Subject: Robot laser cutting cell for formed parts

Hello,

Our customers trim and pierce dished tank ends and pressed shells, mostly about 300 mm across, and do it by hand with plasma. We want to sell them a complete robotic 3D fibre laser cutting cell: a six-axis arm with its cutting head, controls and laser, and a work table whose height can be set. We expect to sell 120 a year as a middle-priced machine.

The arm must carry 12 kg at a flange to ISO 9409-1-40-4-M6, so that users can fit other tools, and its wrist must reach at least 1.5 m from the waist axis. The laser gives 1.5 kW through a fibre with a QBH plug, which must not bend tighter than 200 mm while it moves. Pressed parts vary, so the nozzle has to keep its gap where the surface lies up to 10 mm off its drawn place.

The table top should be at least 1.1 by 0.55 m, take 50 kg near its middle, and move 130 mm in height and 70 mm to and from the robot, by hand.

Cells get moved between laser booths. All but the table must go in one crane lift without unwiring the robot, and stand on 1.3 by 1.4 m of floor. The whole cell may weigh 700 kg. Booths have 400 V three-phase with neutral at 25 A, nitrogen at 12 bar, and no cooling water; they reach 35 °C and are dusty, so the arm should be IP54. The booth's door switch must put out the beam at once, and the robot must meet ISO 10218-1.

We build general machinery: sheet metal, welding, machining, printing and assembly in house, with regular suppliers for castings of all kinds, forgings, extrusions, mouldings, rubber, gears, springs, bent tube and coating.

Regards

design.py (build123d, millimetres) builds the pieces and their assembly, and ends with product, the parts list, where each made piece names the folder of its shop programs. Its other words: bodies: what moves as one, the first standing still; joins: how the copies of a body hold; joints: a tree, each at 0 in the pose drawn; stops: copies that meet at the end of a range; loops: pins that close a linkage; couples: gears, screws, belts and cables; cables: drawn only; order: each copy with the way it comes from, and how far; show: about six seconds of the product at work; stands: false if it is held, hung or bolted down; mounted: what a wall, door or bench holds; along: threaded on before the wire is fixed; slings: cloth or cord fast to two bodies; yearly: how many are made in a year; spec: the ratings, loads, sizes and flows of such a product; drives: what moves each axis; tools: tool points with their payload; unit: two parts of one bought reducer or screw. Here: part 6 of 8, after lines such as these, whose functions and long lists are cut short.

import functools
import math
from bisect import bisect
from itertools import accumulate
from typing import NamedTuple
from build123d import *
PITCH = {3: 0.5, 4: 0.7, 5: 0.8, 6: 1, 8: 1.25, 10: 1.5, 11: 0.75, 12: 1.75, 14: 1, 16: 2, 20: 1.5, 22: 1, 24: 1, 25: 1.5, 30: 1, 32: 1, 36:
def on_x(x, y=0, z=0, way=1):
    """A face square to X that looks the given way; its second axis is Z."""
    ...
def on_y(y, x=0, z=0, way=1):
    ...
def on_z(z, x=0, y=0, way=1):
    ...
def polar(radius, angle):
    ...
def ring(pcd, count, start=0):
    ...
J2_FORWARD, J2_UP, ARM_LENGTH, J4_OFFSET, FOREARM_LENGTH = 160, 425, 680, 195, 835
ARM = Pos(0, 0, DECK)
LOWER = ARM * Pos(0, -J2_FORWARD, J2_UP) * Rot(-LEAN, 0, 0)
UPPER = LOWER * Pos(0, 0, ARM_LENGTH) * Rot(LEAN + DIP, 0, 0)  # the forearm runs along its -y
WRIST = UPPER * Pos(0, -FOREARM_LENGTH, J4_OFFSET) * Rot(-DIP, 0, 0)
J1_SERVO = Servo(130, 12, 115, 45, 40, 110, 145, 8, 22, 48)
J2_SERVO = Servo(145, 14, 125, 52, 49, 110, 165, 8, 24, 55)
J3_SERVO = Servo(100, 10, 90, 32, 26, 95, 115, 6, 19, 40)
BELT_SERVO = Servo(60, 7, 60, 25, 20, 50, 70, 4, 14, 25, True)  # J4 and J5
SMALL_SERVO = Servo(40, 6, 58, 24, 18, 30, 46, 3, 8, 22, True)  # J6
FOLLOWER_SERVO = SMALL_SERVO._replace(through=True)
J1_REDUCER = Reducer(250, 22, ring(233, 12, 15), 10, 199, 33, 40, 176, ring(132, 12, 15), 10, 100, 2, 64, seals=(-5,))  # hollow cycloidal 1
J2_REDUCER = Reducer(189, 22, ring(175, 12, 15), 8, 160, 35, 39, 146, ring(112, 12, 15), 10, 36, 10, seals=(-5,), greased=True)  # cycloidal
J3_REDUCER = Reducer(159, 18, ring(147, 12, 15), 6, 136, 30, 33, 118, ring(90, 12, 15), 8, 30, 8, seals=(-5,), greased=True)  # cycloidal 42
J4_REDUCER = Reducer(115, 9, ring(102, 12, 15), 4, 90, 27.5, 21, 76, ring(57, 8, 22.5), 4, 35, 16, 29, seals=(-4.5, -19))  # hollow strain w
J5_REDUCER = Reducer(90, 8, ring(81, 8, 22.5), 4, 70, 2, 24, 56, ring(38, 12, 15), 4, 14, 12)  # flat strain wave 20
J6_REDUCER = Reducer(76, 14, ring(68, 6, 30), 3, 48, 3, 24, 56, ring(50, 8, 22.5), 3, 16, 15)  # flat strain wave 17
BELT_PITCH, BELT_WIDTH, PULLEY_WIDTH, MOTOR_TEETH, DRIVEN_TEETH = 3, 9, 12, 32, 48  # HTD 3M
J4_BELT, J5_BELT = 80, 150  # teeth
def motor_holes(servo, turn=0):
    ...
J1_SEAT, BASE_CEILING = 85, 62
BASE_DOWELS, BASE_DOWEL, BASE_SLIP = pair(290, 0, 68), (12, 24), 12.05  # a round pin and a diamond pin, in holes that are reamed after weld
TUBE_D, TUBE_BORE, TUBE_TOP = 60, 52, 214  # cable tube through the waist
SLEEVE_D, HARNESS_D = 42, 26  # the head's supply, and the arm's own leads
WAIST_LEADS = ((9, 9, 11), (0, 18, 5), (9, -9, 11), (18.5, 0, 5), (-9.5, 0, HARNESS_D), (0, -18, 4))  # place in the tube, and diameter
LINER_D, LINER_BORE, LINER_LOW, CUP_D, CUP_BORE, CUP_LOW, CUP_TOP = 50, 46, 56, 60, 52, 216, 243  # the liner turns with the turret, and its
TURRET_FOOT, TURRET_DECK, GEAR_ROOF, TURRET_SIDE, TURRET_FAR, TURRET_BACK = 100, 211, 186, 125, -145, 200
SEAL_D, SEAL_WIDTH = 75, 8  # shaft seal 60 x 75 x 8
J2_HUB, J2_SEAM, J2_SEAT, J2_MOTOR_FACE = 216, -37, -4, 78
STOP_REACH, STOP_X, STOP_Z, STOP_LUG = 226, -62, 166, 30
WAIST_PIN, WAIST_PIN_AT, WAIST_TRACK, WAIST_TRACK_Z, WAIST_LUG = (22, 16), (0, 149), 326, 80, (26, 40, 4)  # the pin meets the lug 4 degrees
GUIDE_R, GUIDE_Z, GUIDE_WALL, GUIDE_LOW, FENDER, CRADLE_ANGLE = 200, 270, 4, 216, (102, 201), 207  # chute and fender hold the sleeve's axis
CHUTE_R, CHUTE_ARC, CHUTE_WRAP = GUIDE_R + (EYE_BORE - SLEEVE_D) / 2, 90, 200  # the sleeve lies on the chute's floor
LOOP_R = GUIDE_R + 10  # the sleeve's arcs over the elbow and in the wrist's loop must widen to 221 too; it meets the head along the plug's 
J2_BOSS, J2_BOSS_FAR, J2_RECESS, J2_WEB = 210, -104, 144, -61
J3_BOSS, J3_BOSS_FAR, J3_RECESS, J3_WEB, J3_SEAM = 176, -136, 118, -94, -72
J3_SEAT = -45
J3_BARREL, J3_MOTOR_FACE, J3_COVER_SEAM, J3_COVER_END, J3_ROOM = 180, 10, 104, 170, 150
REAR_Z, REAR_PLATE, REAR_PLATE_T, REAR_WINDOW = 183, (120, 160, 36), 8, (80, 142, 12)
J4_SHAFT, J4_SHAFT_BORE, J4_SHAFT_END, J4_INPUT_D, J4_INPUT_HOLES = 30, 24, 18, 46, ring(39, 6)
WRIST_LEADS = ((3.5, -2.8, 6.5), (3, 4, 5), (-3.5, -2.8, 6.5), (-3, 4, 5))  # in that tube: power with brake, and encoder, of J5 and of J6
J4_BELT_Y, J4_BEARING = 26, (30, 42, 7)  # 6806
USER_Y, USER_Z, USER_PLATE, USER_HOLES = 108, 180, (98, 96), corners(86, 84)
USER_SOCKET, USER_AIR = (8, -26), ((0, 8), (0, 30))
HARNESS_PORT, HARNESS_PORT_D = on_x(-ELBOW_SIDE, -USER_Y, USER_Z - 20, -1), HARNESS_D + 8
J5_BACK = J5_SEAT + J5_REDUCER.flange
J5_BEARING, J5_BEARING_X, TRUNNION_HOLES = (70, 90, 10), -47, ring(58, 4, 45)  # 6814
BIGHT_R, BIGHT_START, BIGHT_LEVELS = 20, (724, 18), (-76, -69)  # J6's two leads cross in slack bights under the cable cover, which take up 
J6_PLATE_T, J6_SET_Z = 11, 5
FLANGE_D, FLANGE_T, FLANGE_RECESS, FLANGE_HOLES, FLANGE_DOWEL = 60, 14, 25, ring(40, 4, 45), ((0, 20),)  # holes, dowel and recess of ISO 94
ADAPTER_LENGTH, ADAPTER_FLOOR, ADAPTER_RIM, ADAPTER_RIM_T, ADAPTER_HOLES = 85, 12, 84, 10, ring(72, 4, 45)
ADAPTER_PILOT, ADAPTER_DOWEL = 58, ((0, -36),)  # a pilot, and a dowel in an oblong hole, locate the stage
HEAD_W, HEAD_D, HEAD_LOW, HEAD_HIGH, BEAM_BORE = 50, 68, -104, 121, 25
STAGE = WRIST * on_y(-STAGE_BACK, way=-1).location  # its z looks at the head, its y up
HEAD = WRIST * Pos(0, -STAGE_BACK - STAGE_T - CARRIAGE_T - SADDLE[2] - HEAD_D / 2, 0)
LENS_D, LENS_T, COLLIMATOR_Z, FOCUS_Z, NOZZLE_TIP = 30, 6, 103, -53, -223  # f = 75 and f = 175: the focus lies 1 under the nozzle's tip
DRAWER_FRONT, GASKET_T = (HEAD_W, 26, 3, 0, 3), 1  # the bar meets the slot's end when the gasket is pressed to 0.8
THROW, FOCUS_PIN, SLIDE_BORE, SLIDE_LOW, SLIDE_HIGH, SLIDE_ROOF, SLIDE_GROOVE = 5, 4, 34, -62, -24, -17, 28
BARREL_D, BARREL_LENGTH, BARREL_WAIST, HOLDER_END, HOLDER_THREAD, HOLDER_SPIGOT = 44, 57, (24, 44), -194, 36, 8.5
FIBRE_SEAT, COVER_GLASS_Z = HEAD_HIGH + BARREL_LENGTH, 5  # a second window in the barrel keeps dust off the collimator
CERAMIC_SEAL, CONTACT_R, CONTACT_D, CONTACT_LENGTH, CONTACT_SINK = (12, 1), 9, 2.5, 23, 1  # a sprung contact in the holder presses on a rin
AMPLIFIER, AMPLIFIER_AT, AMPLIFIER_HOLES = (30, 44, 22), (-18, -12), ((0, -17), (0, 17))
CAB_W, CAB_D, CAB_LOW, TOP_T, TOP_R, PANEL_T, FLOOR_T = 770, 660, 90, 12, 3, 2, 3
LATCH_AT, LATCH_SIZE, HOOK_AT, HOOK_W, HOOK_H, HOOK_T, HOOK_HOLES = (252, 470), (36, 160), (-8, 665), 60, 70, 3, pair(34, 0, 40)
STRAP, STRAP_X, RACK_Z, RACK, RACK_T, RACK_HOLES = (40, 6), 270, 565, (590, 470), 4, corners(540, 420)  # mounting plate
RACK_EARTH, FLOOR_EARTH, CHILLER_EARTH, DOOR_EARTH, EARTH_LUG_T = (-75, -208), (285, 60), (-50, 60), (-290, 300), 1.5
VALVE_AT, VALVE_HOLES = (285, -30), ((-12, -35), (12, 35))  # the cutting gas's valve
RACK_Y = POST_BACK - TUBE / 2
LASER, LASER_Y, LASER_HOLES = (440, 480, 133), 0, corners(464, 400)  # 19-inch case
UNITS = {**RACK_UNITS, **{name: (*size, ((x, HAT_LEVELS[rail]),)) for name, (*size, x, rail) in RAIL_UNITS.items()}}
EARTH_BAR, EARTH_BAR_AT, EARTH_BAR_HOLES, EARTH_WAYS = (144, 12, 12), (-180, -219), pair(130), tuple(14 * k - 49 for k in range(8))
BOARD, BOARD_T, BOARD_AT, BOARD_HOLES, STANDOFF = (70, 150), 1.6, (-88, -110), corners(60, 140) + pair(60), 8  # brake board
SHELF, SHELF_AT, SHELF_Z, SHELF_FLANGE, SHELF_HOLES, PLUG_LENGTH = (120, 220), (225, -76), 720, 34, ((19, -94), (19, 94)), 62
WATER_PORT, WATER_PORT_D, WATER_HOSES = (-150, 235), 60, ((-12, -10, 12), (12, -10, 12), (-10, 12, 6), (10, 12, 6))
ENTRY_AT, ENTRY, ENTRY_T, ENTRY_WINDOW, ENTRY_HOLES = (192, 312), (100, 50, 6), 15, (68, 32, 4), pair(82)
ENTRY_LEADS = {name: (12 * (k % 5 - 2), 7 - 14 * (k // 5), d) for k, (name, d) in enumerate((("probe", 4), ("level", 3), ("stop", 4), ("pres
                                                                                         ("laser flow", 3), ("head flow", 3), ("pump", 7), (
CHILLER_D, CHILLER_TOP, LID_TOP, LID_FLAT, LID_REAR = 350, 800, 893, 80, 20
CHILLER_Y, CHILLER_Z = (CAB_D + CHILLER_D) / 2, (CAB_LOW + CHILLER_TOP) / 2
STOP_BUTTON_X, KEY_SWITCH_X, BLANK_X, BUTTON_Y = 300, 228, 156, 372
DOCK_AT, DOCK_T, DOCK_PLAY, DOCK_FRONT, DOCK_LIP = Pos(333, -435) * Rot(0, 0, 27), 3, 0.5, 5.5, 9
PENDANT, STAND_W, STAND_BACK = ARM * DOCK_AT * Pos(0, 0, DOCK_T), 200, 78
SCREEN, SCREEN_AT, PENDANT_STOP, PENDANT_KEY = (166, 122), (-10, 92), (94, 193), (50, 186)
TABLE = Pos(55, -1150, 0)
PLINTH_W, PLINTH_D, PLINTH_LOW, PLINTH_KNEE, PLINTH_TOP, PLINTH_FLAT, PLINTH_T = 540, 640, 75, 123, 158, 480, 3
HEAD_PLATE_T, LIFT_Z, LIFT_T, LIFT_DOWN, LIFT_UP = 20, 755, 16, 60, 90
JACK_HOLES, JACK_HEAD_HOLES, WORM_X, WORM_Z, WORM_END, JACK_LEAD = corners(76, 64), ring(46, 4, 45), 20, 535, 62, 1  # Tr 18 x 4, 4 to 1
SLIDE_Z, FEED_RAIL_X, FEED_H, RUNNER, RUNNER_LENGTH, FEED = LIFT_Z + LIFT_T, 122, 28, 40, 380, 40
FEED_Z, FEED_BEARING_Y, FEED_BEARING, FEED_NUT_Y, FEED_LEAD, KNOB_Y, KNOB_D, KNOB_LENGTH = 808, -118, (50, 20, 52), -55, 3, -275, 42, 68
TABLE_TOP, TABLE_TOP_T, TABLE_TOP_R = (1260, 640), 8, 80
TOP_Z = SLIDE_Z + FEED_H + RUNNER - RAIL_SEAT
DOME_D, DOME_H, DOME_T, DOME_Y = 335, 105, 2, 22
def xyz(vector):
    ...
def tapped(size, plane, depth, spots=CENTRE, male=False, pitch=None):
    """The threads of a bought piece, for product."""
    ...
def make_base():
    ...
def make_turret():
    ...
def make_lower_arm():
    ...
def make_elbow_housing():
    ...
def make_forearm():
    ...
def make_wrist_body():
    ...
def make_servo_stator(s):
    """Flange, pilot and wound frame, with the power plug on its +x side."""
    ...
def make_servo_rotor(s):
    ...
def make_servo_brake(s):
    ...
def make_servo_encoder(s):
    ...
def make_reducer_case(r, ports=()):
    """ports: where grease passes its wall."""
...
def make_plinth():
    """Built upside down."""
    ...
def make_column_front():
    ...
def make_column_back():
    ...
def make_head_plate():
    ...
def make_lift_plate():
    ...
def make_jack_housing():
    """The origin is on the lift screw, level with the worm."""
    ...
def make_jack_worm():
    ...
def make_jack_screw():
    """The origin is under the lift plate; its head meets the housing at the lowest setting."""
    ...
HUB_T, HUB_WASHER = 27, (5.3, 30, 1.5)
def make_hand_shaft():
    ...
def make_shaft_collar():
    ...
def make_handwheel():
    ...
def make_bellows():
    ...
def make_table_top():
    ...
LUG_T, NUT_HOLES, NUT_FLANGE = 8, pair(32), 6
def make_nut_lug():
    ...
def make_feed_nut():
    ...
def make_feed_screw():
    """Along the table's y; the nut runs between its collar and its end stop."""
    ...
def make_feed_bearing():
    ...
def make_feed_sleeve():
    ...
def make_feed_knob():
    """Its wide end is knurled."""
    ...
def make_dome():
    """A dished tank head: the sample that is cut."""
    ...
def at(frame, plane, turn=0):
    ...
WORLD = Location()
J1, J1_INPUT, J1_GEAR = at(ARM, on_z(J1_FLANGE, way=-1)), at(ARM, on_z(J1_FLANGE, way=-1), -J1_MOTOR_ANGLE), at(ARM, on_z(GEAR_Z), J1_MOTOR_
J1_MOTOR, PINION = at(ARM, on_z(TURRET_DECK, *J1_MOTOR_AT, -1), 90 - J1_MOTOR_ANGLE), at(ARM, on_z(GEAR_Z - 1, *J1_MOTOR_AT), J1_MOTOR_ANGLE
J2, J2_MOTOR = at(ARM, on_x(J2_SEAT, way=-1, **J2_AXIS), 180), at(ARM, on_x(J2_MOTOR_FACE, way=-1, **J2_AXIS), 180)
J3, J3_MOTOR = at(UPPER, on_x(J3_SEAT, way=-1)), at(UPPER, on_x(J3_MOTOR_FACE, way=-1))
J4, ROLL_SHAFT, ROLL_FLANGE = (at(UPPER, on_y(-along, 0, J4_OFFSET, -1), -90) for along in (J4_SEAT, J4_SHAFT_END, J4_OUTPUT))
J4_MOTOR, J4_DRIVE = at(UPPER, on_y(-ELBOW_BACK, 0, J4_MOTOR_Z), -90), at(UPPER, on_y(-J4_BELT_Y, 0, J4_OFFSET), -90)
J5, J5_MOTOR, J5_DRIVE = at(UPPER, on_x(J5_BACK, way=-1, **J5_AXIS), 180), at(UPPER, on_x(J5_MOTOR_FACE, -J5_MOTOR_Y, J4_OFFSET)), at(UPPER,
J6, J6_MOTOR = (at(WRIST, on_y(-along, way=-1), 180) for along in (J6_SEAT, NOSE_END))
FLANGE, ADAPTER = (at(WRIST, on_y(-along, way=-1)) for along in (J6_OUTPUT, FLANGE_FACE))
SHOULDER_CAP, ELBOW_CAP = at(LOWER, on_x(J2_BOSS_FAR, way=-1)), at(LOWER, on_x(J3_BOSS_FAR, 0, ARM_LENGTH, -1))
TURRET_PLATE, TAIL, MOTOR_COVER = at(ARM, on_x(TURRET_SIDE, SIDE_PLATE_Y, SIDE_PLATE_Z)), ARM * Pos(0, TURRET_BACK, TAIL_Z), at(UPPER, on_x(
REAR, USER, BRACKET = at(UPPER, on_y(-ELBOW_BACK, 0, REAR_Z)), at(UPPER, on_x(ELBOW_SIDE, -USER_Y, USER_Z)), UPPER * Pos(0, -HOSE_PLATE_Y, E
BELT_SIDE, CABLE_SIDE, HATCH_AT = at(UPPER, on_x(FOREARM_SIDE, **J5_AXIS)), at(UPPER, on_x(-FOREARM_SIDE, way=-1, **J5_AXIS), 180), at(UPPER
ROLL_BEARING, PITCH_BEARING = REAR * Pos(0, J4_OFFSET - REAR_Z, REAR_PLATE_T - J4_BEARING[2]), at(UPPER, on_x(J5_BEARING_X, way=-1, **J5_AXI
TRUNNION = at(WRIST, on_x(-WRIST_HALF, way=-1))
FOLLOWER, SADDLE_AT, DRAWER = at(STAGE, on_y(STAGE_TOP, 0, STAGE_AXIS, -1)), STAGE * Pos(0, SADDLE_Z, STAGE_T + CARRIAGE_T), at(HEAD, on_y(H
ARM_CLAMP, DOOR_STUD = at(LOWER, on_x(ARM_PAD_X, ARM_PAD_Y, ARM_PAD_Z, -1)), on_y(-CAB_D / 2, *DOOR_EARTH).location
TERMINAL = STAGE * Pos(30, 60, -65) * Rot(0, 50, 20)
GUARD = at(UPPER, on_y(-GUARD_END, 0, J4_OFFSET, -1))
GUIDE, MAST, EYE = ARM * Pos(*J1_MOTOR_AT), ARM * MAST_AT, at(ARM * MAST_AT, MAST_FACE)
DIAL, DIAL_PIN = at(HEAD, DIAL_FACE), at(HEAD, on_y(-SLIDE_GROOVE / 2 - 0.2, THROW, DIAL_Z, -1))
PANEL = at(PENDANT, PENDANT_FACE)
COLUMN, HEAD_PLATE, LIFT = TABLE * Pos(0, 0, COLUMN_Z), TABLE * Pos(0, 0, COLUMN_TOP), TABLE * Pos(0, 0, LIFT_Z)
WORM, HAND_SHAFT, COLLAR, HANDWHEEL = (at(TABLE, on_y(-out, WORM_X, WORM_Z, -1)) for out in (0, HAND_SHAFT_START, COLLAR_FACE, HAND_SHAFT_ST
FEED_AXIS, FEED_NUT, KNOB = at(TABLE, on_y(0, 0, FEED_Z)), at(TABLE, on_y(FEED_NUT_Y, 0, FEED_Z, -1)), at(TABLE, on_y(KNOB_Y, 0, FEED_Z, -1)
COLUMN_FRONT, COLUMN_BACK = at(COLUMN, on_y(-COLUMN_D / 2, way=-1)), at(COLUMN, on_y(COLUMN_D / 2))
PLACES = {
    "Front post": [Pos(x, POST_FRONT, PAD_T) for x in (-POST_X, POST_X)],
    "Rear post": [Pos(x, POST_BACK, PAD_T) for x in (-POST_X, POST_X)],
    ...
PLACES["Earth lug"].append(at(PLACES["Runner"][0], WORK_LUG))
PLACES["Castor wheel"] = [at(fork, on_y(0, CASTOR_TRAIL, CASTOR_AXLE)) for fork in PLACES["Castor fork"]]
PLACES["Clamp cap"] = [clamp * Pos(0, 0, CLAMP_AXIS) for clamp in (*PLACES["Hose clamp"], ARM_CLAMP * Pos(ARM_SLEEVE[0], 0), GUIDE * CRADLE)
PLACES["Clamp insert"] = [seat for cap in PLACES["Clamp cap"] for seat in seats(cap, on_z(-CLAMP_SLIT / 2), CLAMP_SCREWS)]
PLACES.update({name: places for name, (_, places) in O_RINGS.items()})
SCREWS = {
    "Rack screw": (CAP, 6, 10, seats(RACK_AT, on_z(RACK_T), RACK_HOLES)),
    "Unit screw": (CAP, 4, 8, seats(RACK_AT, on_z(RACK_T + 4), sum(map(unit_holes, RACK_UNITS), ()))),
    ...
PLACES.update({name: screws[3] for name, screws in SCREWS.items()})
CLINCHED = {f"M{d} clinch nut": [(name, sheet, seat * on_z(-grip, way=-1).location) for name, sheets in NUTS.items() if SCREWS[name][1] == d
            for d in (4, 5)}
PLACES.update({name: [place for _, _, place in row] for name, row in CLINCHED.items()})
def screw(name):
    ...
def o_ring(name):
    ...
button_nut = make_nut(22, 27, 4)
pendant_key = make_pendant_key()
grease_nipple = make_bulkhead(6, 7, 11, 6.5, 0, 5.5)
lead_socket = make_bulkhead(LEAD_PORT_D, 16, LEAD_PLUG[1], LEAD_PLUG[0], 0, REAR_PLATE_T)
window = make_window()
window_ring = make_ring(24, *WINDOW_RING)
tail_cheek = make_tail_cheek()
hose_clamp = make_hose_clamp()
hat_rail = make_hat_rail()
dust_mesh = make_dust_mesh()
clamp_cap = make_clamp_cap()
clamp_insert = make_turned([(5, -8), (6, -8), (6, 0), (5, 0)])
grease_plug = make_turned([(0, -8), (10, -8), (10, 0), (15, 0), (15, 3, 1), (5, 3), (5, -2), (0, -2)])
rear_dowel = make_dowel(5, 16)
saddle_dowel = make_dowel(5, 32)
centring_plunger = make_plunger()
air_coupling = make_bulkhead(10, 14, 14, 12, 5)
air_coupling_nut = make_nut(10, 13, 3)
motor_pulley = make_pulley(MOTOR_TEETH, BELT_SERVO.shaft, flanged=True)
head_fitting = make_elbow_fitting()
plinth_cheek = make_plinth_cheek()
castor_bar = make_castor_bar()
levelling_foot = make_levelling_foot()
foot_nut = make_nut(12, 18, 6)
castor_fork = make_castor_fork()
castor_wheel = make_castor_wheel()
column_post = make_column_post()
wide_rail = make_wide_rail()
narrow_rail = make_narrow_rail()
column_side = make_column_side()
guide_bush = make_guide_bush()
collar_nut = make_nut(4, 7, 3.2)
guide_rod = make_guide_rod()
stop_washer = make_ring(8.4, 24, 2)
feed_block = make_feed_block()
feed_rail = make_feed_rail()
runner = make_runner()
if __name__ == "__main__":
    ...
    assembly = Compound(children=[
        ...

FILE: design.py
        Pos(STOP_BUTTON_X, BUTTON_Y, LID_TOP) * make_stop_button(),  # Stop button-1
        Pos(KEY_SWITCH_X, BUTTON_Y, LID_TOP) * make_key_switch(),  # Key switch-1
        Pos(BLANK_X, BUTTON_Y, LID_TOP) * make_blanking_plug(),  # Blanking plug-1
        *[place * button_nut for place in PLACES["Button nut"]],  # Button nut
        ARM * DOCK_AT * make_pendant_holder(),  # Pendant holder-1
        PENDANT * make_pendant_case(),  # Pendant case-1
        PANEL * Pos(*SCREEN_AT, -4) * make_screen_gasket(),  # Screen gasket-1
        PANEL * Pos(*SCREEN_AT, -3) * make_screen(),  # Pendant screen-1
        *[place * pendant_key for place in PLACES["Pendant key"]],  # Pendant key
        PANEL * Pos(*PENDANT_STOP) * make_stop_button(),  # Pendant stop-1
        PANEL * Pos(*PENDANT_KEY) * make_key_switch(),  # Pendant switch-1
        ARM * make_base(),  # Base-1
        ARM * Pos(*BASE_DOWELS[0], 1 - TOP_T) * make_dowel(*BASE_DOWEL),  # Base dowel-1
        ARM * Pos(*BASE_DOWELS[1], 1 - TOP_T) * make_diamond_pin(),  # Diamond pin-1
        ARM * Pos(0, 0, BASE_CEILING) * make_cable_tube(),  # Cable tube-1
        J1 * make_reducer_output(J1_REDUCER),  # J1 reducer output-1
        J1 * make_reducer_case(J1_REDUCER),  # J1 reducer case-1
        J1_INPUT * make_waist_input(),  # J1 reducer input-1
        J1_GEAR * make_centre_gear(),  # Centre gear-1
        PINION * make_pinion(),  # Pinion-1
        ARM * make_turret(),  # Turret-1
        ARM * Pos(0, 0, GEAR_ROOF) * make_ring(TUBE_D, SEAL_D, SEAL_WIDTH),  # Tube seal-1
        ARM * make_waist_liner(),  # Waist liner-1
        ARM * Pos(0, 0, CUP_TOP) * make_grommet(CUP_BORE, 22, WAIST_LEADS),  # Waist grommet-1
        GUIDE * make_turret_guide(),  # Turret guide-1
        J1_MOTOR * make_servo_stator(J1_SERVO),  # J1 stator-1
        J1_MOTOR * Rot(0, 0, -90) * make_servo_rotor(J1_SERVO),  # J1 rotor-1
        J1_MOTOR * make_servo_brake(J1_SERVO),  # J1 brake-1
        J1_MOTOR * make_servo_encoder(J1_SERVO),  # J1 encoder-1
        TURRET_PLATE * make_turret_plate(),  # Turret plate-1
        at(TAIL, on_y(0)) * make_tail_plate(),  # Tail plate-1
        TAIL * Pos(0, 0, TAIL_TOP) * Rot(0, 180, 0) * make_tail_hood(),  # Tail hood-1
        TAIL * Pos(*HOOD_PORT, TAIL_TOP) * make_sheet_grommet(12, [(0, 0, 8)]),  # Hood grommet-1
        *[place * tail_cheek for place in PLACES["Tail cheek"]],  # Tail cheek
        at(TAIL, on_y(PANEL_T, way=-1)) * make_battery(),  # Encoder battery-1
        at(ARM, on_y(-STOP_REACH, STOP_X, STOP_Z, -1)) * make_buffer(),  # Buffer-1
        at(ARM, on_z(TURRET_FOOT, *WAIST_PIN_AT, -1)) * make_waist_pin(),  # Waist stop pin-1
        *[place * grease_nipple for place in PLACES["Grease nipple"]],  # Grease nipple
        J2 * make_reducer_case(J2_REDUCER),  # J2 reducer case-1
        at(LOWER, on_x(J2_SEAT, way=-1)) * make_reducer_output(J2_REDUCER),  # J2 reducer output-1
        J2 * make_input_gear(J2_REDUCER, J2_SERVO, J2_MOTOR_FACE - J2_SEAT),  # J2 reducer input-1
        J2_MOTOR * make_servo_stator(J2_SERVO),  # J2 stator-1
        J2_MOTOR * make_servo_rotor(J2_SERVO),  # J2 rotor-1
        J2_MOTOR * make_servo_brake(J2_SERVO),  # J2 brake-1
        J2_MOTOR * make_servo_encoder(J2_SERVO),  # J2 encoder-1
        LOWER * make_lower_arm(),  # Lower arm-1
        at(LOWER, on_x(J2_WEB, way=-1)) * make_shoulder_ring(),  # Shoulder ring-1
        at(LOWER, on_x(J3_WEB, 0, ARM_LENGTH, -1)) * make_elbow_ring(),  # Elbow ring-1
        SHOULDER_CAP * make_shoulder_cap(),  # Shoulder cap-1
        ELBOW_CAP * make_elbow_cap(),  # Elbow cap-1
        ARM_CLAMP * make_arm_clamp(),  # Arm clamp-1
        *[place * hose_clamp for place in PLACES["Hose clamp"]],  # Hose clamp
        *[place * hat_rail for place in PLACES["Hat rail"]],  # Hat rail
        *[place * dust_mesh for place in PLACES["Dust mesh"]],  # Dust mesh
        *[place * clamp_cap for place in PLACES["Clamp cap"]],  # Clamp cap
        *[place * clamp_insert for place in PLACES["Clamp insert"]],  # Clamp insert
        *[place * grease_plug for place in PLACES["Grease plug"]],  # Grease plug
        *[place * rear_dowel for place in PLACES["Rear dowel"]],  # Rear dowel
        *[place * saddle_dowel for place in PLACES["Saddle dowel"]],  # Saddle dowel
        *[place * centring_plunger for place in PLACES["Centring plunger"]],  # Centring plunger
        at(LOWER, on_x(J3_SEAT, 0, ARM_LENGTH, -1)) * make_reducer_output(J3_REDUCER),  # J3 reducer output-1
        J3 * make_reducer_case(J3_REDUCER),  # J3 reducer case-1
        J3 * make_input_gear(J3_REDUCER, J3_SERVO, J3_MOTOR_FACE - J3_SEAT),  # J3 reducer input-1
        J3_MOTOR * make_servo_stator(J3_SERVO),  # J3 stator-1
        J3_MOTOR * make_servo_rotor(J3_SERVO),  # J3 rotor-1
        J3_MOTOR * make_servo_brake(J3_SERVO),  # J3 brake-1
        J3_MOTOR * make_servo_encoder(J3_SERVO),  # J3 encoder-1
        UPPER * make_elbow_housing(),  # Elbow housing-1
        MOTOR_COVER * make_motor_cover(),  # Motor cover-1
        at(UPPER, HARNESS_PORT) * make_grommet(HARNESS_PORT_D, 10, [(0, 0, HARNESS_D)]),  # Elbow grommet-1
        USER * make_user_plate(),  # User plate-1
        USER * Pos(*USER_SOCKET, CAP_T) * make_bulkhead(20, 26, 30, 24, 0),  # User socket-1
        *[place * air_coupling for place in PLACES["Air coupling"]],  # Air coupling
        *[place * air_coupling_nut for place in PLACES["Air coupling nut"]],  # Air coupling nut
        BRACKET * make_hose_bracket(),  # Hose bracket-1
        J4 * make_reducer_case(J4_REDUCER, J4_PORTS),  # J4 reducer case-1
        J4 * make_reducer_output(J4_REDUCER),  # J4 reducer output-1
        J4 * make_roll_input(),  # J4 reducer input-1
        ROLL_SHAFT * make_roll_shaft(),  # Roll shaft-1
        REAR * make_rear_plate(),  # Rear plate-1
        ROLL_BEARING * make_bearing_ring(J4_BEARING, True),  # Roll bearing outer-1
        ROLL_BEARING * make_bearing_ring(J4_BEARING, False),  # Roll bearing inner-1
        J4_MOTOR * make_servo_stator(BELT_SERVO),  # J4 stator-1
        J4_MOTOR * make_servo_rotor(BELT_SERVO),  # J4 rotor-1
        J4_MOTOR * make_servo_brake(BELT_SERVO),  # J4 brake-1
        J4_MOTOR * make_servo_encoder(BELT_SERVO),  # J4 encoder-1
        *[place * motor_pulley for place in PLACES["Motor pulley"]],  # Motor pulley
        *[place * lead_socket for place in PLACES["Lead socket"]],  # Lead socket
        REAR * Pos(0, J4_OFFSET - REAR_Z, REAR_PLATE_T) * make_pulley_spacer(),  # Pulley spacer-1
        J4_DRIVE * make_pulley(DRIVEN_TEETH, J4_SHAFT),  # J4 pulley-1
        J4_DRIVE * make_belt(J4_BELT),  # J4 belt-1
        REAR * make_rear_cap(),  # Rear cap-1
        ROLL_FLANGE * make_roll_flange(),  # Roll flange-1
        GUARD * make_guard_tube(),  # Guard tube-1
        at(GUARD, on_z(0, way=-1)) * make_grommet(GUARD_BORE + 0.3, 6, [(0, 0, GUARD_BORE - 3)]),  # Guard grommet-1
        GUARD * Pos(0, 0, GUARD_LENGTH) * make_grommet(GUARD_BORE + 0.3, 10, WRIST_LEADS),  # Lead grommet-1
        UPPER * make_forearm(),  # Forearm-1
        J5 * make_reducer_case(J5_REDUCER),  # J5 reducer case-1
        at(WRIST, on_x(J5_BACK, way=-1)) * make_reducer_output(J5_REDUCER),  # J5 reducer output-1
        J5 * make_pitch_input(),  # J5 reducer input-1
        J5_MOTOR * make_servo_stator(BELT_SERVO),  # J5 stator-1
        J5_MOTOR * make_servo_rotor(BELT_SERVO),  # J5 rotor-1
        J5_MOTOR * make_servo_brake(BELT_SERVO),  # J5 brake-1
        J5_MOTOR * make_servo_encoder(BELT_SERVO),  # J5 encoder-1
        J5_MOTOR * make_pitch_motor_plate(),  # Pitch motor plate-1
        J5_DRIVE * make_pulley(DRIVEN_TEETH, J5_REDUCER.core),  # J5 pulley-1
        J5_DRIVE * make_belt(J5_BELT),  # J5 belt-1
        PITCH_BEARING * make_bearing_ring(J5_BEARING, True),  # Pitch bearing outer-1
        PITCH_BEARING * make_bearing_ring(J5_BEARING, False),  # Pitch bearing inner-1
        BELT_SIDE * make_belt_cover(),  # Belt cover-1
        CABLE_SIDE * make_cable_cover(),  # Cable cover-1
        HATCH_AT * make_hatch(),  # Hatch-1
        WRIST * make_wrist_body(),  # Wrist body-1
        TRUNNION * make_trunnion(),  # Trunnion-1
        J6_MOTOR * make_wrist_motor_plate(),  # Wrist motor plate-1
        J6_MOTOR * make_servo_stator(SMALL_SERVO),  # J6 stator-1
        J6_MOTOR * make_servo_rotor(SMALL_SERVO),  # J6 rotor-1
        J6_MOTOR * make_servo_brake(SMALL_SERVO),  # J6 brake-1
        J6_MOTOR * make_servo_encoder(SMALL_SERVO),  # J6 encoder-1
        J6 * make_reducer_case(J6_REDUCER),  # J6 reducer case-1
        J6 * make_reducer_output(J6_REDUCER),  # J6 reducer output-1
        J6 * make_input_gear(J6_REDUCER, SMALL_SERVO, J6_PLATE_T),  # J6 reducer input-1
        FLANGE * make_tool_flange(),  # Tool flange-1
        ADAPTER * Pos(*FLANGE_DOWEL[0], -6) * make_dowel(6, 12),  # Flange dowel-1
        ADAPTER * make_adapter(),  # Adapter-1
        STAGE * Pos(*ADAPTER_DOWEL[0], -ADAPTER_RIM_T) * make_dowel(5, 16),  # Stage dowel-1
        STAGE * make_stage_base(),  # Stage base-1
        FOLLOWER * make_stage_screw(),  # Stage spindle-1
        STAGE * make_stage_carriage(),  # Stage carriage-1
        FOLLOWER * make_servo_stator(FOLLOWER_SERVO),  # Follower stator-1
        FOLLOWER * make_servo_rotor(FOLLOWER_SERVO),  # Follower rotor-1
        FOLLOWER * make_servo_brake(FOLLOWER_SERVO),  # Follower brake-1
        FOLLOWER * make_servo_encoder(FOLLOWER_SERVO),  # Follower encoder-1
        SADDLE_AT * make_saddle(),  # Saddle-1
        HEAD * make_head_body(),  # Head body-1
        at(HEAD, on_z(COLLIMATOR_Z + LENS_T, way=-1)) * make_lens(),  # Collimating lens-1
        HEAD * Pos(0, 0, COLLIMATOR_Z) * make_lens_cell(),  # Lens cell-1
        HEAD * Pos(0, 0, HEAD_HIGH) * make_collimator_barrel(),  # Collimator barrel-1
        HEAD * make_lens_slide(),  # Lens slide-1
        HEAD * Pos(0, 0, FIBRE_SEAT) * make_fibre_plug(),  # Fibre plug-1
        HEAD * Pos(0, 0, FOCUS_Z) * make_lens(),  # Focusing lens-1
        HEAD * Pos(0, 0, FOCUS_Z) * make_lens_ring(),  # Lens ring-1
        DRAWER * Pos(0, DRAWER_LIFT, -DRAWER_LENGTH) * make_window_drawer(),  # Window drawer-1
        DRAWER * make_drawer_front(),  # Drawer front-1
        DRAWER * Pos(0, 0, -(DRAWER_OUT + GASKET_T) / 2) * make_drawer_gasket(),  # Drawer gasket-1
        *[place * window for place in PLACES["Window"]],  # Window
        *[place * window_ring for place in PLACES["Window ring"]],  # Window ring
        HEAD * Pos(0, 0, SEAL_FACE) * make_face_seal(),  # Drawer seal-1
        DIAL * make_focus_knob(),  # Focus knob-1
        DIAL_PIN * make_dowel(FOCUS_PIN, 10),  # Focus pin-1

        HEAD * Pos(0, 0, HOLDER_END) * make_nozzle_holder(),  # Nozzle holder-1
        HEAD * Pos(0, 0, HOLDER_END) * make_ceramic_ring(),  # Ceramic ring-1
        HEAD * Pos(0, 0, HOLDER_END) * make_ceramic_insert(),  # Ceramic insert-1
        HEAD * Pos(-CONTACT_R, 0, HOLDER_END) * make_sensor_contact(),  # Sensor contact-1
        HEAD * Pos(0, 0, HOLDER_END) * make_ring_nut(),  # Ring nut-1
        HEAD * Pos(0, 0, NOZZLE_TIP) * make_nozzle(),  # Nozzle-1
        *[place * head_fitting for place in PLACES["Head fitting"]],  # Head fitting
        at(HEAD, HEAD_FAR) * make_amplifier(),  # Amplifier-1
        TERMINAL * make_terminal_plug(),  # Terminal plug-1
        TABLE * Pos(0, 0, PLINTH_TOP) * Rot(0, 180, 0) * make_plinth(),  # Plinth-1
        *[place * plinth_cheek for place in PLACES["Plinth cheek"]],  # Plinth cheek
        *[place * castor_bar for place in PLACES["Castor bar"]],  # Castor bar
        *[place * levelling_foot for place in PLACES["Levelling foot"]],  # Levelling foot
        *[place * foot_nut for place in PLACES["Foot nut"]],  # Foot nut
        *[place * castor_fork for place in PLACES["Castor fork"]],  # Castor fork
        *[place * castor_wheel for place in PLACES["Castor wheel"]],  # Castor wheel
        *[place * column_post for place in PLACES["Column post"]],  # Column post
        *[place * wide_rail for place in PLACES["Wide rail"]],  # Wide rail
        *[place * narrow_rail for place in PLACES["Narrow rail"]],  # Narrow rail
        COLUMN_FRONT * make_column_front(),  # Column front-1
        COLUMN_BACK * make_column_back(),  # Column back-1
        *[place * column_side for place in PLACES["Column side"]],  # Column side
        HEAD_PLATE * make_head_plate(),  # Head plate-1
        *[place * guide_bush for place in PLACES["Guide bush"]],  # Guide bush
        TABLE * Pos(0, 0, WORM_Z) * make_jack_housing(),  # Jack housing-1
        WORM * make_jack_worm(),  # Jack worm-1
        LIFT * make_jack_screw(),  # Jack screw-1
        HAND_SHAFT * make_hand_shaft(),  # Hand shaft-1
        *[place * collar_nut for place in PLACES["Collar nut"]],  # Collar nut
        COLLAR * make_shaft_collar(),  # Shaft collar-1
        HANDWHEEL * make_handwheel(),  # Handwheel-1
        HANDWHEEL * Pos(0, 0, HUB_T) * make_ring(*HUB_WASHER),  # Hub washer-1
        HEAD_PLATE * Pos(0, 0, HEAD_PLATE_T) * make_bellows(),  # Bellows-1
        *[place * guide_rod for place in PLACES["Guide rod"]],  # Guide rod
        *[place * stop_washer for place in PLACES["Stop washer"]],  # Stop washer
        LIFT * make_lift_plate(),  # Lift plate-1
        *[place * feed_block for place in PLACES["Feed block"]],  # Feed block
        TABLE * Pos(0, FEED_BEARING_Y, SLIDE_Z) * make_feed_bearing(),  # Feed bearing-1
        FEED_AXIS * make_feed_screw(),  # Feed screw-1
        FEED_AXIS * Pos(0, 0, KNOB_Y) * make_feed_sleeve(),  # Feed sleeve-1
        KNOB * make_feed_knob(),  # Feed knob-1
        FEED_NUT * make_feed_nut(),  # Feed nut-1
        FEED_NUT * Pos(0, 0, -LUG_T) * make_nut_lug(),  # Nut lug-1
        *[place * feed_rail for place in PLACES["Feed rail"]],  # Feed rail
        *[place * runner for place in PLACES["Runner"]],  # Runner
        TABLE * Pos(0, 0, TOP_Z) * make_table_top(),  # Table top-1
        TABLE * Pos(0, DOME_Y, TOP_Z + TABLE_TOP_T) * make_dome(),  # Dome-1
        *[place * o_ring("J1 case seal") for place in PLACES["J1 case seal"]],  # J1 case seal
        *[place * o_ring("J2 case seal") for place in PLACES["J2 case seal"]],  # J2 case seal
        *[place * o_ring("J3 case seal") for place in PLACES["J3 case seal"]],  # J3 case seal
        *[place * o_ring("J4 case seal") for place in PLACES["J4 case seal"]],  # J4 case seal
        *[place * o_ring("Motor pilot seal") for place in PLACES["Motor pilot seal"]],  # Motor pilot seal
        *[place * o_ring("J3 pilot seal") for place in PLACES["J3 pilot seal"]],  # J3 pilot seal
        *[place * o_ring("Collar seal") for place in PLACES["Collar seal"]],  # Collar seal
        *[place * o_ring("Output seal") for place in PLACES["Output seal"]],  # Output seal
        *[place * o_ring("Window seal") for place in PLACES["Window seal"]],  # Window seal
        *[place * o_ring("Ceramic seal") for place in PLACES["Ceramic seal"]],  # Ceramic seal
        *[place * o_ring("Knob seal") for place in PLACES["Knob seal"]],  # Knob seal
        *[place * screw("Rack screw") for place in PLACES["Rack screw"]],  # Rack screw
        *[place * screw("Unit screw") for place in PLACES["Unit screw"]],  # Unit screw
        *[place * screw("Earth screw") for place in PLACES["Earth screw"]],  # Earth screw
        *[place * screw("Turret earth screw") for place in PLACES["Turret earth screw"]],  # Turret earth screw
        *[place * screw("Board screw") for place in PLACES["Board screw"]],  # Board screw
        *[place * screw("Laser screw") for place in PLACES["Laser screw"]],  # Laser screw
        *[place * screw("Valve screw") for place in PLACES["Valve screw"]],  # Valve screw
        *[place * screw("Filter screw") for place in PLACES["Filter screw"]],  # Filter screw
        *[place * screw("Gland plate screw") for place in PLACES["Gland plate screw"]],  # Gland plate screw
        *[place * screw("Hook screw") for place in PLACES["Hook screw"]],  # Hook screw
        *[place * screw("Latch screw") for place in PLACES["Latch screw"]],  # Latch screw
        *[place * screw("Tongue screw") for place in PLACES["Tongue screw"]],  # Tongue screw
        *[place * screw("Hanger screw") for place in PLACES["Hanger screw"]],  # Hanger screw
        *[place * screw("Cooling screw") for place in PLACES["Cooling screw"]],  # Cooling screw
        *[place * screw("Chiller screw") for place in PLACES["Chiller screw"]],  # Chiller screw
        *[place * screw("Base bolt") for place in PLACES["Base bolt"]],  # Base bolt
        *[place * screw("J1 output screw") for place in PLACES["J1 output screw"]],  # J1 output screw
        *[place * screw("J1 case screw") for place in PLACES["J1 case screw"]],  # J1 case screw
        *[place * screw("Gear screw") for place in PLACES["Gear screw"]],  # Gear screw
        *[place * screw("Pinion screw") for place in PLACES["Pinion screw"]],  # Pinion screw
        *[place * screw("J1 motor screw") for place in PLACES["J1 motor screw"]],  # J1 motor screw
        *[place * screw("Turret plate screw") for place in PLACES["Turret plate screw"]],  # Turret plate screw
        *[place * screw("Battery screw") for place in PLACES["Battery screw"]],  # Battery screw
        *[place * screw("Tail screw") for place in PLACES["Tail screw"]],  # Tail screw
        *[place * screw("Hood screw") for place in PLACES["Hood screw"]],  # Hood screw
        *[place * screw("J2 case screw") for place in PLACES["J2 case screw"]],  # J2 case screw
        *[place * screw("J2 motor screw") for place in PLACES["J2 motor screw"]],  # J2 motor screw
        *[place * screw("J2 output screw") for place in PLACES["J2 output screw"]],  # J2 output screw
        *[place * screw("J3 output screw") for place in PLACES["J3 output screw"]],  # J3 output screw
        *[place * screw("Boss cap screw") for place in PLACES["Boss cap screw"]],  # Boss cap screw
        *[place * screw("Arm clamp screw") for place in PLACES["Arm clamp screw"]],  # Arm clamp screw
        *[place * screw("J3 case screw") for place in PLACES["J3 case screw"]],  # J3 case screw
        *[place * screw("J3 motor screw") for place in PLACES["J3 motor screw"]],  # J3 motor screw
        *[place * screw("Motor cover screw") for place in PLACES["Motor cover screw"]],  # Motor cover screw
        *[place * screw("User plate screw") for place in PLACES["User plate screw"]],  # User plate screw
        *[place * screw("Bracket screw") for place in PLACES["Bracket screw"]],  # Bracket screw
        *[place * screw("Bracket clamp screw") for place in PLACES["Bracket clamp screw"]],  # Bracket clamp screw
        *[place * screw("J4 case screw") for place in PLACES["J4 case screw"]],  # J4 case screw
        *[place * screw("Roll shaft screw") for place in PLACES["Roll shaft screw"]],  # Roll shaft screw
        *[place * screw("J4 motor screw") for place in PLACES["J4 motor screw"]],  # J4 motor screw
        *[place * screw("Rear plate screw") for place in PLACES["Rear plate screw"]],  # Rear plate screw
        *[place * screw("Rear cap screw") for place in PLACES["Rear cap screw"]],  # Rear cap screw
        *[place * screw("Motor pulley screw") for place in PLACES["Motor pulley screw"]],  # Motor pulley screw
        *[place * screw("J4 pulley screw") for place in PLACES["J4 pulley screw"]],  # J4 pulley screw
        *[place * screw("J4 output screw") for place in PLACES["J4 output screw"]],  # J4 output screw
        *[place * screw("Forearm screw") for place in PLACES["Forearm screw"]],  # Forearm screw
        *[place * screw("J5 case screw") for place in PLACES["J5 case screw"]],  # J5 case screw
        *[place * screw("J5 motor screw") for place in PLACES["J5 motor screw"]],  # J5 motor screw
        *[place * screw("Motor plate screw") for place in PLACES["Motor plate screw"]],  # Motor plate screw
        *[place * screw("J5 pulley screw") for place in PLACES["J5 pulley screw"]],  # J5 pulley screw
        *[place * screw("Side cover screw") for place in PLACES["Side cover screw"]],  # Side cover screw
        *[place * screw("Hatch screw") for place in PLACES["Hatch screw"]],  # Hatch screw
        *[place * screw("J5 output screw") for place in PLACES["J5 output screw"]],  # J5 output screw
        *[place * screw("Trunnion screw") for place in PLACES["Trunnion screw"]],  # Trunnion screw
        *[place * screw("J6 motor screw") for place in PLACES["J6 motor screw"]],  # J6 motor screw
        *[place * screw("J6 case screw") for place in PLACES["J6 case screw"]],  # J6 case screw
        *[place * screw("J6 output screw") for place in PLACES["J6 output screw"]],  # J6 output screw
        *[place * screw("Adapter screw") for place in PLACES["Adapter screw"]],  # Adapter screw
        *[place * screw("Stage screw") for place in PLACES["Stage screw"]],  # Stage screw
        *[place * screw("Follower motor screw") for place in PLACES["Follower motor screw"]],  # Follower motor screw
        *[place * screw("Saddle screw") for place in PLACES["Saddle screw"]],  # Saddle screw
        *[place * screw("Head screw") for place in PLACES["Head screw"]],  # Head screw
        *[place * screw("Water plug") for place in PLACES["Water plug"]],  # Water plug
        *[place * screw("Drawer screw") for place in PLACES["Drawer screw"]],  # Drawer screw
        *[place * screw("Drawer front screw") for place in PLACES["Drawer front screw"]],  # Drawer front screw
        *[place * screw("Amplifier screw") for place in PLACES["Amplifier screw"]],  # Amplifier screw
        *[place * screw("Lower post screw") for place in PLACES["Lower post screw"]],  # Lower post screw
        *[place * screw("Lower rail screw") for place in PLACES["Lower rail screw"]],  # Lower rail screw
        *[place * screw("Upper post screw") for place in PLACES["Upper post screw"]],  # Upper post screw
        *[place * screw("Upper rail screw") for place in PLACES["Upper rail screw"]],  # Upper rail screw
        *[place * screw("Jack bolt") for place in PLACES["Jack bolt"]],  # Jack bolt
        *[place * screw("Panel screw") for place in PLACES["Panel screw"]],  # Panel screw
        *[place * screw("Collar screw") for place in PLACES["Collar screw"]],  # Collar screw
        *[place * screw("Hand shaft screw") for place in PLACES["Hand shaft screw"]],  # Hand shaft screw
        *[place * screw("Handwheel screw") for place in PLACES["Handwheel screw"]],  # Handwheel screw
        *[place * screw("Rod screw") for place in PLACES["Rod screw"]],  # Rod screw
        *[place * screw("Stop screw") for place in PLACES["Stop screw"]],  # Stop screw
        *[place * screw("Jack head screw") for place in PLACES["Jack head screw"]],  # Jack head screw
        *[place * screw("Block screw") for place in PLACES["Block screw"]],  # Block screw
        *[place * screw("Feed bearing screw") for place in PLACES["Feed bearing screw"]],  # Feed bearing screw
        *[place * screw("Rail screw") for place in PLACES["Rail screw"]],  # Rail screw
        *[place * screw("Nut screw") for place in PLACES["Nut screw"]],  # Nut screw
        *[place * screw("Knob screw") for place in PLACES["Knob screw"]],  # Knob screw
        *[place * screw("Hat rail screw") for place in PLACES["Hat rail screw"]],  # Hat rail screw
        *[place * screw("Earth bar screw") for place in PLACES["Earth bar screw"]],  # Earth bar screw
        *[place * screw("Mesh screw") for place in PLACES["Mesh screw"]],  # Mesh screw
        *[place * screw("Anchor screw") for place in PLACES["Anchor screw"]],  # Anchor screw
        *[place * screw("Clamp cap screw") for place in PLACES["Clamp cap screw"]],  # Clamp cap screw
        *[place * screw("J6 input screw") for place in PLACES["J6 input screw"]],  # J6 input screw
        *[place * screw("Centring screw") for place in PLACES["Centring screw"]],  # Centring screw
        *[place * screw("Deck screw") for place in PLACES["Deck screw"]],  # Deck screw
        *[place * screw("Shelf screw") for place in PLACES["Shelf screw"]],  # Shelf screw
        *[place * screw("Entry screw") for place in PLACES["Entry screw"]],  # Entry screw
        *[place * screw("Mast screw") for place in PLACES["Mast screw"]],  # Mast screw
        *[place * screw("Guide screw") for place in PLACES["Guide screw"]],  # Guide screw
        *[place * screw("Cup screw") for place in PLACES["Cup screw"]],  # Cup screw
        *[place * screw("Compressor screw") for place in PLACES["Compressor screw"]],  # Compressor screw
        *[place * screw("Shroud screw") for place in PLACES["Shroud screw"]],  # Shroud screw
        *[place * screw("Keeper screw") for place in PLACES["Keeper screw"]],  # Keeper screw
        *[place * screw("Screen screw") for place in PLACES["Screen screw"]],  # Screen screw
        *[place * screw("Hub screw") for place in PLACES["Hub screw"]],  # Hub screw
        *[place * screw("Knob end screw") for place in PLACES["Knob end screw"]],  # Knob end screw
    ])


# ================================================================ the product
def copies(*names):
    """Every copy of the pieces named; a name with a number is that copy alone."""
    return [copy for name in names for copy in ([name] if name.split("-")[-1].isdigit() else [f"{name}-{k + 1}" for k in range(len(PLACES.get(name, [WORLD])))])]


def point(frame, *place):
    return xyz((frame * Pos(*place or (0, 0, 0))).position)


def way(frame, *direction):
    return xyz((frame * Pos(*direction or (0, 0, 1))).position - frame.position)


def made(material, finish, *names, **more):
    return {name: {"folder": name.lower().replace(" ", "_"), "material": material, "finish": finish, **more} for name in names}


def bought(what, material, finish, grams, *threads, **more):
    return {"bought": what, "material": material, "finish": finish, "grams": grams, **({"threads": sum(threads, [])} if threads else {}), **more}


def stud(size, length, pitch=None):
    return tapped(size, on_z(0), length, male=True, pitch=pitch)


def servo(axis, s, what, grams):
    flange = [tapped(s.screw, on_z(0), s.lip, motor_holes(s))] if s.tapped and not s.through else []
    return {f"{axis} stator": bought(what, "steel", "black paint", round(0.56 * grams), *flange), f"{axis} rotor": bought(what, "steel", "steel", round(0.22 * grams)),
            f"{axis} brake": bought(what, "steel", "black paint", round(0.18 * grams)), f"{axis} encoder": bought(what, "aluminium", "black plastic", round(0.04 * grams))}


def reducer(axis, r, what, grams, *input_threads):
    return {f"{axis} reducer case": bought(what, "steel", "steel", grams[0]), f"{axis} reducer input": bought(what, "steel", "steel", grams[2], *input_threads),
            f"{axis} reducer output": bought(what, "steel", "steel", grams[1], tapped(r.out_screw, on_z(r.face), out_depth(r), r.out_holes))}


def pulley(teeth, bore, grams):
    tip = pitch_radius(teeth) - BELT_LAND
    return bought(f"timing pulley HTD 3M, {teeth} teeth, bore {bore}, {'two' if teeth == MOTOR_TEETH else 'no'} flanges", "aluminium", "aluminium", grams, tapped(4, on_x(tip - 1.3), tip - 1.3 - bore / 2))


def lock_nut(size, height):
    return bought(f"lock nut M{size} x {PITCH[size]}", "brass", "nickel", round(size * height / 14), tapped(size, on_z(height), height))


def motor(axis):
    return f"{axis} stator", f"{axis} brake", f"{axis} encoder"


def clamp_cap_set(k):
    return f"Clamp cap-{k}", *(f"{name}-{2 * k - side}" for name in ("Clamp insert", "Clamp cap screw") for side in (1, 0))


def joined(kind, firsts, *seconds):
    return [[a, b, kind] for a in copies(*firsts.split(", ")) for b in copies(*seconds)]


def paired(kind, first, second):
    return [[a, b, kind] for a, b in zip(copies(*first.split(", ")), copies(*second.split(", ")))]


def hinge(name, on, moves, frame, limits=None, **more):
    return {"name": name, "type": "hinge", "on": on, "moves": moves, "at": point(frame), "axis": way(frame), **({"range": list(limits)} if limits else {}), **more}


def slide(name, on, moves, frame, limits, **more):
    return {**hinge(name, on, moves, frame, limits, **more), "type": "slide"}


def put(names, direction=None, travel=None, **more):
    parts = names.split(", ") if isinstance(names, str) else names
    return {"put": [name for part in parts for name in ([part] if part[0] == "@" else copies(part))], **({"from": list(direction), "travel": travel} if direction else {}), **more}


def moves(frame, *steps):
    return [way(frame, *step) for step in steps]


def fasten(name, first=1, last=None):
    """Screws that go in side by side along their axis."""
    _, d, length, places = SCREWS[name]
    return {"put": copies(name)[first - 1:last], "from": way(places[first - 1]), "travel": length + 2 * d}


def nuts(screws, first=1, last=None):
    """The clinch nuts that take these screws."""
    kind = f"M{SCREWS[screws][1]} clinch nut"
    return [copy for copy, (name, _, _) in zip(copies(kind), CLINCHED[kind]) if name == screws][first - 1:last]


def group(name, *steps):
    return {"group": name, "steps": list(steps)}


def whole_motor(axis):
    return ", ".join([*motor(axis), f"{axis} rotor"])


def whole_reducer(axis):
    return f"{axis} reducer case, {axis} reducer output, {axis} reducer input"


def mouth(fitting):
    return point(PLACES["Head fitting"][fitting], 0, 14, 10)


EAST, WEST, NORTH, SOUTH, ABOVE, BELOW = (1, 0, 0), (-1, 0, 0), (0, 1, 0), (0, -1, 0), (0, 0, 1), (0, 0, -1)
AHEAD, BEHIND, OVER = way(UPPER, 0, -1, 0), way(UPPER, 0, 1, 0), way(UPPER)
WHITE, BLACK, GRAPHITE, PALE, SLATE, RED, GREEN = "#f4f4f6 paint", "#1d1e22 paint", "#37383d paint", "#c9c9cc paint", "#3d4752 paint", "#b3222e paint", "#2fa35a paint"
STEEL, SHEET, ALUMINIUM, CAST_ALUMINIUM, PRINTED = "mild steel S235", "steel DC01", "aluminium 6061-T6", "aluminium A356", "PA12"
TEACH_PENDANT, STAGE_UNIT, JACK, LEAD_SCREW = "teach pendant, 8.4 inch, with stop button, key switch and three-position enabling switch", "ball screw stage, lead 4, stroke 30, with limit sensors", "worm gearbox jack 5 kN with lead screw Tr 18 x 4", "lead screw Tr 12 x 3 with flange nut and end stops"
CAM_LATCH, CASTOR = "swing handle cam latch", "swivel castor 50 with M10 stem"
COLLIMATOR, INSULATOR = "fused silica lens 30, f 75, in its cell", "ceramic nozzle insulator with threaded insert and contact ring"
BRIGHT = ("Bracket screw", "Panel screw", "Gland plate screw", "J2 motor screw", "Deck screw", "Hub screw")
UNIT_TYPES = {"Large servo drive": ("servo drive 230 V 3 kW with safe torque off", 2600), "Small servo drive": ("servo drive 230 V 200 W with safe torque off", 900),
              "Motion controller": ("robot motion controller 24 V 30 W", 900), "Height controller": ("capacitive height controller 24 V 10 W", 400),
              "Power supply": ("power supply 230 V to 24 V 10 A", 1000), "Safety relay": ("configurable safety relay 24 V, two channels, 20 inputs, instant and delayed outputs", 350), "Contactor": ("contactor 32 A, three poles, coil 24 V 5 W", 500),
              "Mains filter": ("mains filter, three phases of 230 V and neutral, 32 A", 1100), "Main breaker": ("main circuit breaker 230 V 25 A, four poles", 450),
              "Mains inlet": ("mains inlet terminal block 230 V 41 A, five poles with earth", 120), "Fuse block": ("fuse block 230 V, six fuses 10 x 38", 380),
              "Chiller controller": ("chiller controller 230 V 16 A with probe, relays for pump and compressor, inputs for level, flow, pressure and frost, and alarm contact", 320)}
J1_RATIO, CYCLOID_RATIO, WRIST_RATIO, J6_RATIO = 36.75, 121, 80, 50
# J2 counts forward from the upright arm, which comes to the waist motor behind and to its buffer in front; J3 counts upward from the square elbow
J2_RANGE, J3_RANGE = (-65, 140), (-80, 150)


def run(body, frame, *places):
    """Points of a cable on one body; a point with six numbers has its own heading."""
    return [(body, Vector(point(frame, *p[:3])), Vector(way(frame, *p[3:])) if p[3:] else None) for p in places]


def cable(d, finish, *runs):
    stops = sum(runs, [])
    headings = [own or (stops[min(k + 1, len(stops) - 1)][1] - stops[max(k - 1, 0)][1]) for k, (_, _, own) in enumerate(stops)]
    return {"d": d, "finish": finish, "through": [[body, xyz(place), xyz(heading.normalized())] for (body, place, _), heading in zip(stops, headings)]}


def bends(body, frame, arcs, onward=1):
    """The sleeve's arcs of LOOP_R from a clamp or tie, along its z; onward = -1: the arcs that lead up to it."""
    stops, frame = [], at(frame, on_z(0, way=onward))
    for turn, angle in arcs:
        frame, count = frame * Rot(0, 0, turn), math.ceil(angle / 15)
        for _ in range(count):
            frame = frame * Pos(LOOP_R, 0) * Rot(0, angle / count, 0) * Pos(-LOOP_R, 0)
            stops += run(body, frame, (0, 0, 0, 0, 0, onward))
    return stops[::onward]


def terminal(name, k=0, up=-1, across=0):
    """A terminal on the front of a unit in the cabinet."""
    _, h, depth, places = UNITS[name]
    return places[k][0] + across, RACK_Y - RACK_T - depth, RACK_Z + places[k][1] + up * h / 4


def earth_way(k):
    return EARTH_BAR_AT[0] + EARTH_WAYS[k], RACK_Y - RACK_T - EARTH_BAR[2], RACK_Z + EARTH_BAR_AT[1]


def in_chiller(x, y, z, *heading):
    return x, CHILLER_Y + y, CHILLER_FLOOR_Z + z, *heading


def on_board(x, y):
    return BOARD_AT[0] + x, RACK_Y - RACK_T - STANDOFF - BOARD_T - 10, RACK_Z + BOARD_AT[1] + y


def leaving(place):
    return run("cabinet", WORLD, (*place, *SOUTH))


def patch(d, finish, start, end, out, *between):
    """A lead in the cabinet that loops forward to y = out on its way to a unit."""
    first = run("cabinet", WORLD, start) if len(start) == 6 else leaving(start)
    middle = between or (((start[0] + end[0]) / 2, out, (start[2] + end[2]) / 2),)
    return cable(d, finish, first, run("cabinet", WORLD, *middle, (*end, *NORTH)))


def to_sleeve(d, finish, start, *between):
    """A lead or hose that joins the fibre where the sleeve begins."""
    return cable(d, finish, run("cabinet", WORLD, start if len(start) == 6 else (*start, *SOUTH), *between, IN_SLEEVE))


def wall(hose, heading=SOUTH):
    """A hose's hole in the grommet between the chiller and the cabinet."""
    return WATER_PORT[0] + WATER_HOSES[hose][0], CAB_D / 2, WATER_PORT[1] + WATER_HOSES[hose][1], *heading


def from_chiller(name, finish, start, end, *between):
    """A lead through its own hole in the entry frame, and under the mounting plate to its terminal."""
    u, v, d = ENTRY_LEADS[name]
    x, z = ENTRY_AT[0] + u, ENTRY_AT[1] + v
    return patch(d, finish, start, end, 0, *between, (x, CAB_D / 2 + 20, z, *SOUTH), (x, 200, z, *SOUTH), ((x + end[0]) / 2, min(end[1], 190) - 70, (z + end[2]) / 2))


def on_shelf(spot, z):
    return SHELF_AT[0] + spot[0], SHELF_AT[1] + spot[1], SHELF_Z + z


def from_shelf(d, finish, spot, end):
    """From the back of a socket on the shelf to its drive."""
    x, y, z = on_shelf(spot, 10)
    return patch(d, finish, (x, y, z, *ABOVE), end, 0, (x - 45, y + 8, z + 50, *WEST), ((x - 45 + end[0]) / 2 - 20, min((y + end[1]) / 2, 20), (z + 30 + end[2]) / 2 + 25))


def up_the_tube(lead):
    """The rising side of a lead's loop, up to the grommet that turns with the turret."""
    x, y, _ = WAIST_LEADS[lead]
    return run("cabinet", WORLD, (x, y, LOOP_Z, *ABOVE)) + run("turret", ARM, (x, y, LINER_LOW, *ABOVE), (x, y, CUP_TOP + 3, *ABOVE))


def hanging(start, lead):
    """From under the shelf down into the loop, and up through the waist."""
    x, y, _ = WAIST_LEADS[lead]
    return run("cabinet", WORLD, (*start, *BELOW), ((start[0] + x) / 2, (start[1] + y) / 2, LOOP_LOW, x - start[0], y - start[1], 0)) + up_the_tube(lead)


def plug(s, power=False):
    """A servo's encoder plug, or its power plug."""
    if power and s.flange > 120:
        return 0.48 * s.flange + 26, 0, 24 - s.stator, -1, 0, 0
    return 0.47 * s.flange, 0, -s.stator - (s.brake / 4 if power else s.brake + 0.55 * s.encoder), -1, 0, 0


def wrist_lead(k):
    """From its plug on the rear plate through the guard tube, in which it lies free as far as the grommet at the front."""
    (u, v), (x, z, _), top = LEAD_PORTS[k], WRIST_LEADS[k], REAR_PLATE_T + LEAD_PLUG[1]
    middle = J4_OFFSET - REAR_Z + z
    return (run("elbow", REAR, (u, v, top, *ABOVE), ((u - x) / 2, (v + middle) / 2, top + 19, -x - u, middle - v, 0)) + run("elbow", GUARD, (x, z, -3, *ABOVE))
            + run("forearm", GUARD, (x, z, GUARD_LENGTH + 3, *ABOVE)))


def bight(x, side):
    """Under the cable cover a lead of J6 swings out to its own side, across to the other, and back to the trunnion's mouth."""
    steps = ((3, 2, -1, 0), (2, 1, 0, -1), (2, -1, 0, -1), (1, -2, -1, 0), (0, -1, 0, 1))  # behind J5 and beside it, in radii, and the heading
    return run("forearm", UPPER, (x, -BIGHT_START[0], J4_OFFSET + side * BIGHT_START[1], *SOUTH),
               *((x, back * BIGHT_R - FOREARM_LENGTH, J4_OFFSET + side * out * BIGHT_R, 0, on, side * up) for back, out, on, up in steps))


def coil(turn, width, drop, x):
    """One turn of the pendant's cable on the door's hook."""
    y, top = -CAB_D / 2 - 14 - 12 * turn, HOOK_AT[1] + HOOK_H + 19
    return run("door", WORLD, (HOOK_AT[0], y, top, *WEST), (x - width / 2, y - 3, top - drop / 2, *BELOW), (x, y - 6, top - drop, *EAST), (x + width / 2, y - 9, top - drop / 2, *ABOVE))


RUBBER, GREY, BLUE, EARTH, HOSE = "black rubber", "grey rubber", "#2a5fae plastic", "#9cc232 plastic", "clear"
DRIVES = [(name, k) for name in ("Large servo drive", "Small servo drive") for k in range(len(PLACES[name]))]
JUNCTION, SLEEVE_END, SLEEVE_START = (-46, -USER_Y, USER_Z - 20), (0, 0, FIBRE_SEAT + 84), (-15, -190, STRAP_LOW + LASER[2])
EARTH_POINT, FLOOR_POINT, CHILLER_POINT, _, DOOR_POINT, WORK_POINT = (tuple(point(lug, 0, -11, EARTH_LUG_T)) for lug in PLACES["Earth lug"])
LOOP_Z, LOOP_LOW, BREAKOUT = 560, 410, (218, -105, 530)  # where the harness parts into its six branches
IN_SLEEVE = (*SLEEVE_START[:2], SLEEVE_START[2] + 70, 0, -0.3, 1)
VALVE_IN, VALVE_OUT = ((VALVE_AT[0], VALVE_AT[1] + side * 44, STRAP_LOW + 28, *NORTH) for side in (-1, 1))
IN_CLAMP, STOP_WIRE = (0, 0, CLAMP_AXIS, 0, -1, 0), (STOP_BUTTON_X, BUTTON_Y, LID_TOP - 40, *BELOW)

ON_CHUTE = [(0, GUIDE_R * up - CHUTE_R, -GUIDE_R * out, 0, out, up) for up, out in (polar(1, turn) for turn in (CHUTE_ARC, CHUTE_ARC / 2, 0))]
SLEEVE_TIES = [("lower arm", Pos(-171, -167, 1237) * Rot(38, 6, 0)), ("lower arm", Pos(-143, -175, 1490) * Rot(-29, -7, 0)),
               ("elbow", at(BRACKET * HOSE_BAR_TOP, on_y(36 - HOSE_CLAMPS[0], 0, CLAMP_AXIS, -1))), ("head", at(HEAD, on_z(FIBRE_SEAT + 100, way=-1)))]
IN_TIE, COLD_WATER = (0, 0, 0, *ABOVE), in_chiller(-40, -140, 235, -1, -0.2, -0.5)  # behind the evaporator the water branches to the laser and the head
SENSOR_LEAD = (-HEAD_W / 2 - 11, AMPLIFIER_AT[0], AMPLIFIER_AT[1] - AMPLIFIER[1] / 2)
BATTERY_LEAD = [run("turret", TAIL, (x, PANEL_T + BATTERY[2], 0, *NORTH), (HOOD_PORT[0] + x, HOOD_PORT[1] + y, 24, *ABOVE), (HOOD_PORT[0] + x, HOOD_PORT[1] + y, TAIL_TOP + 4, *ABOVE)) for x, y in ring(4, 3)]
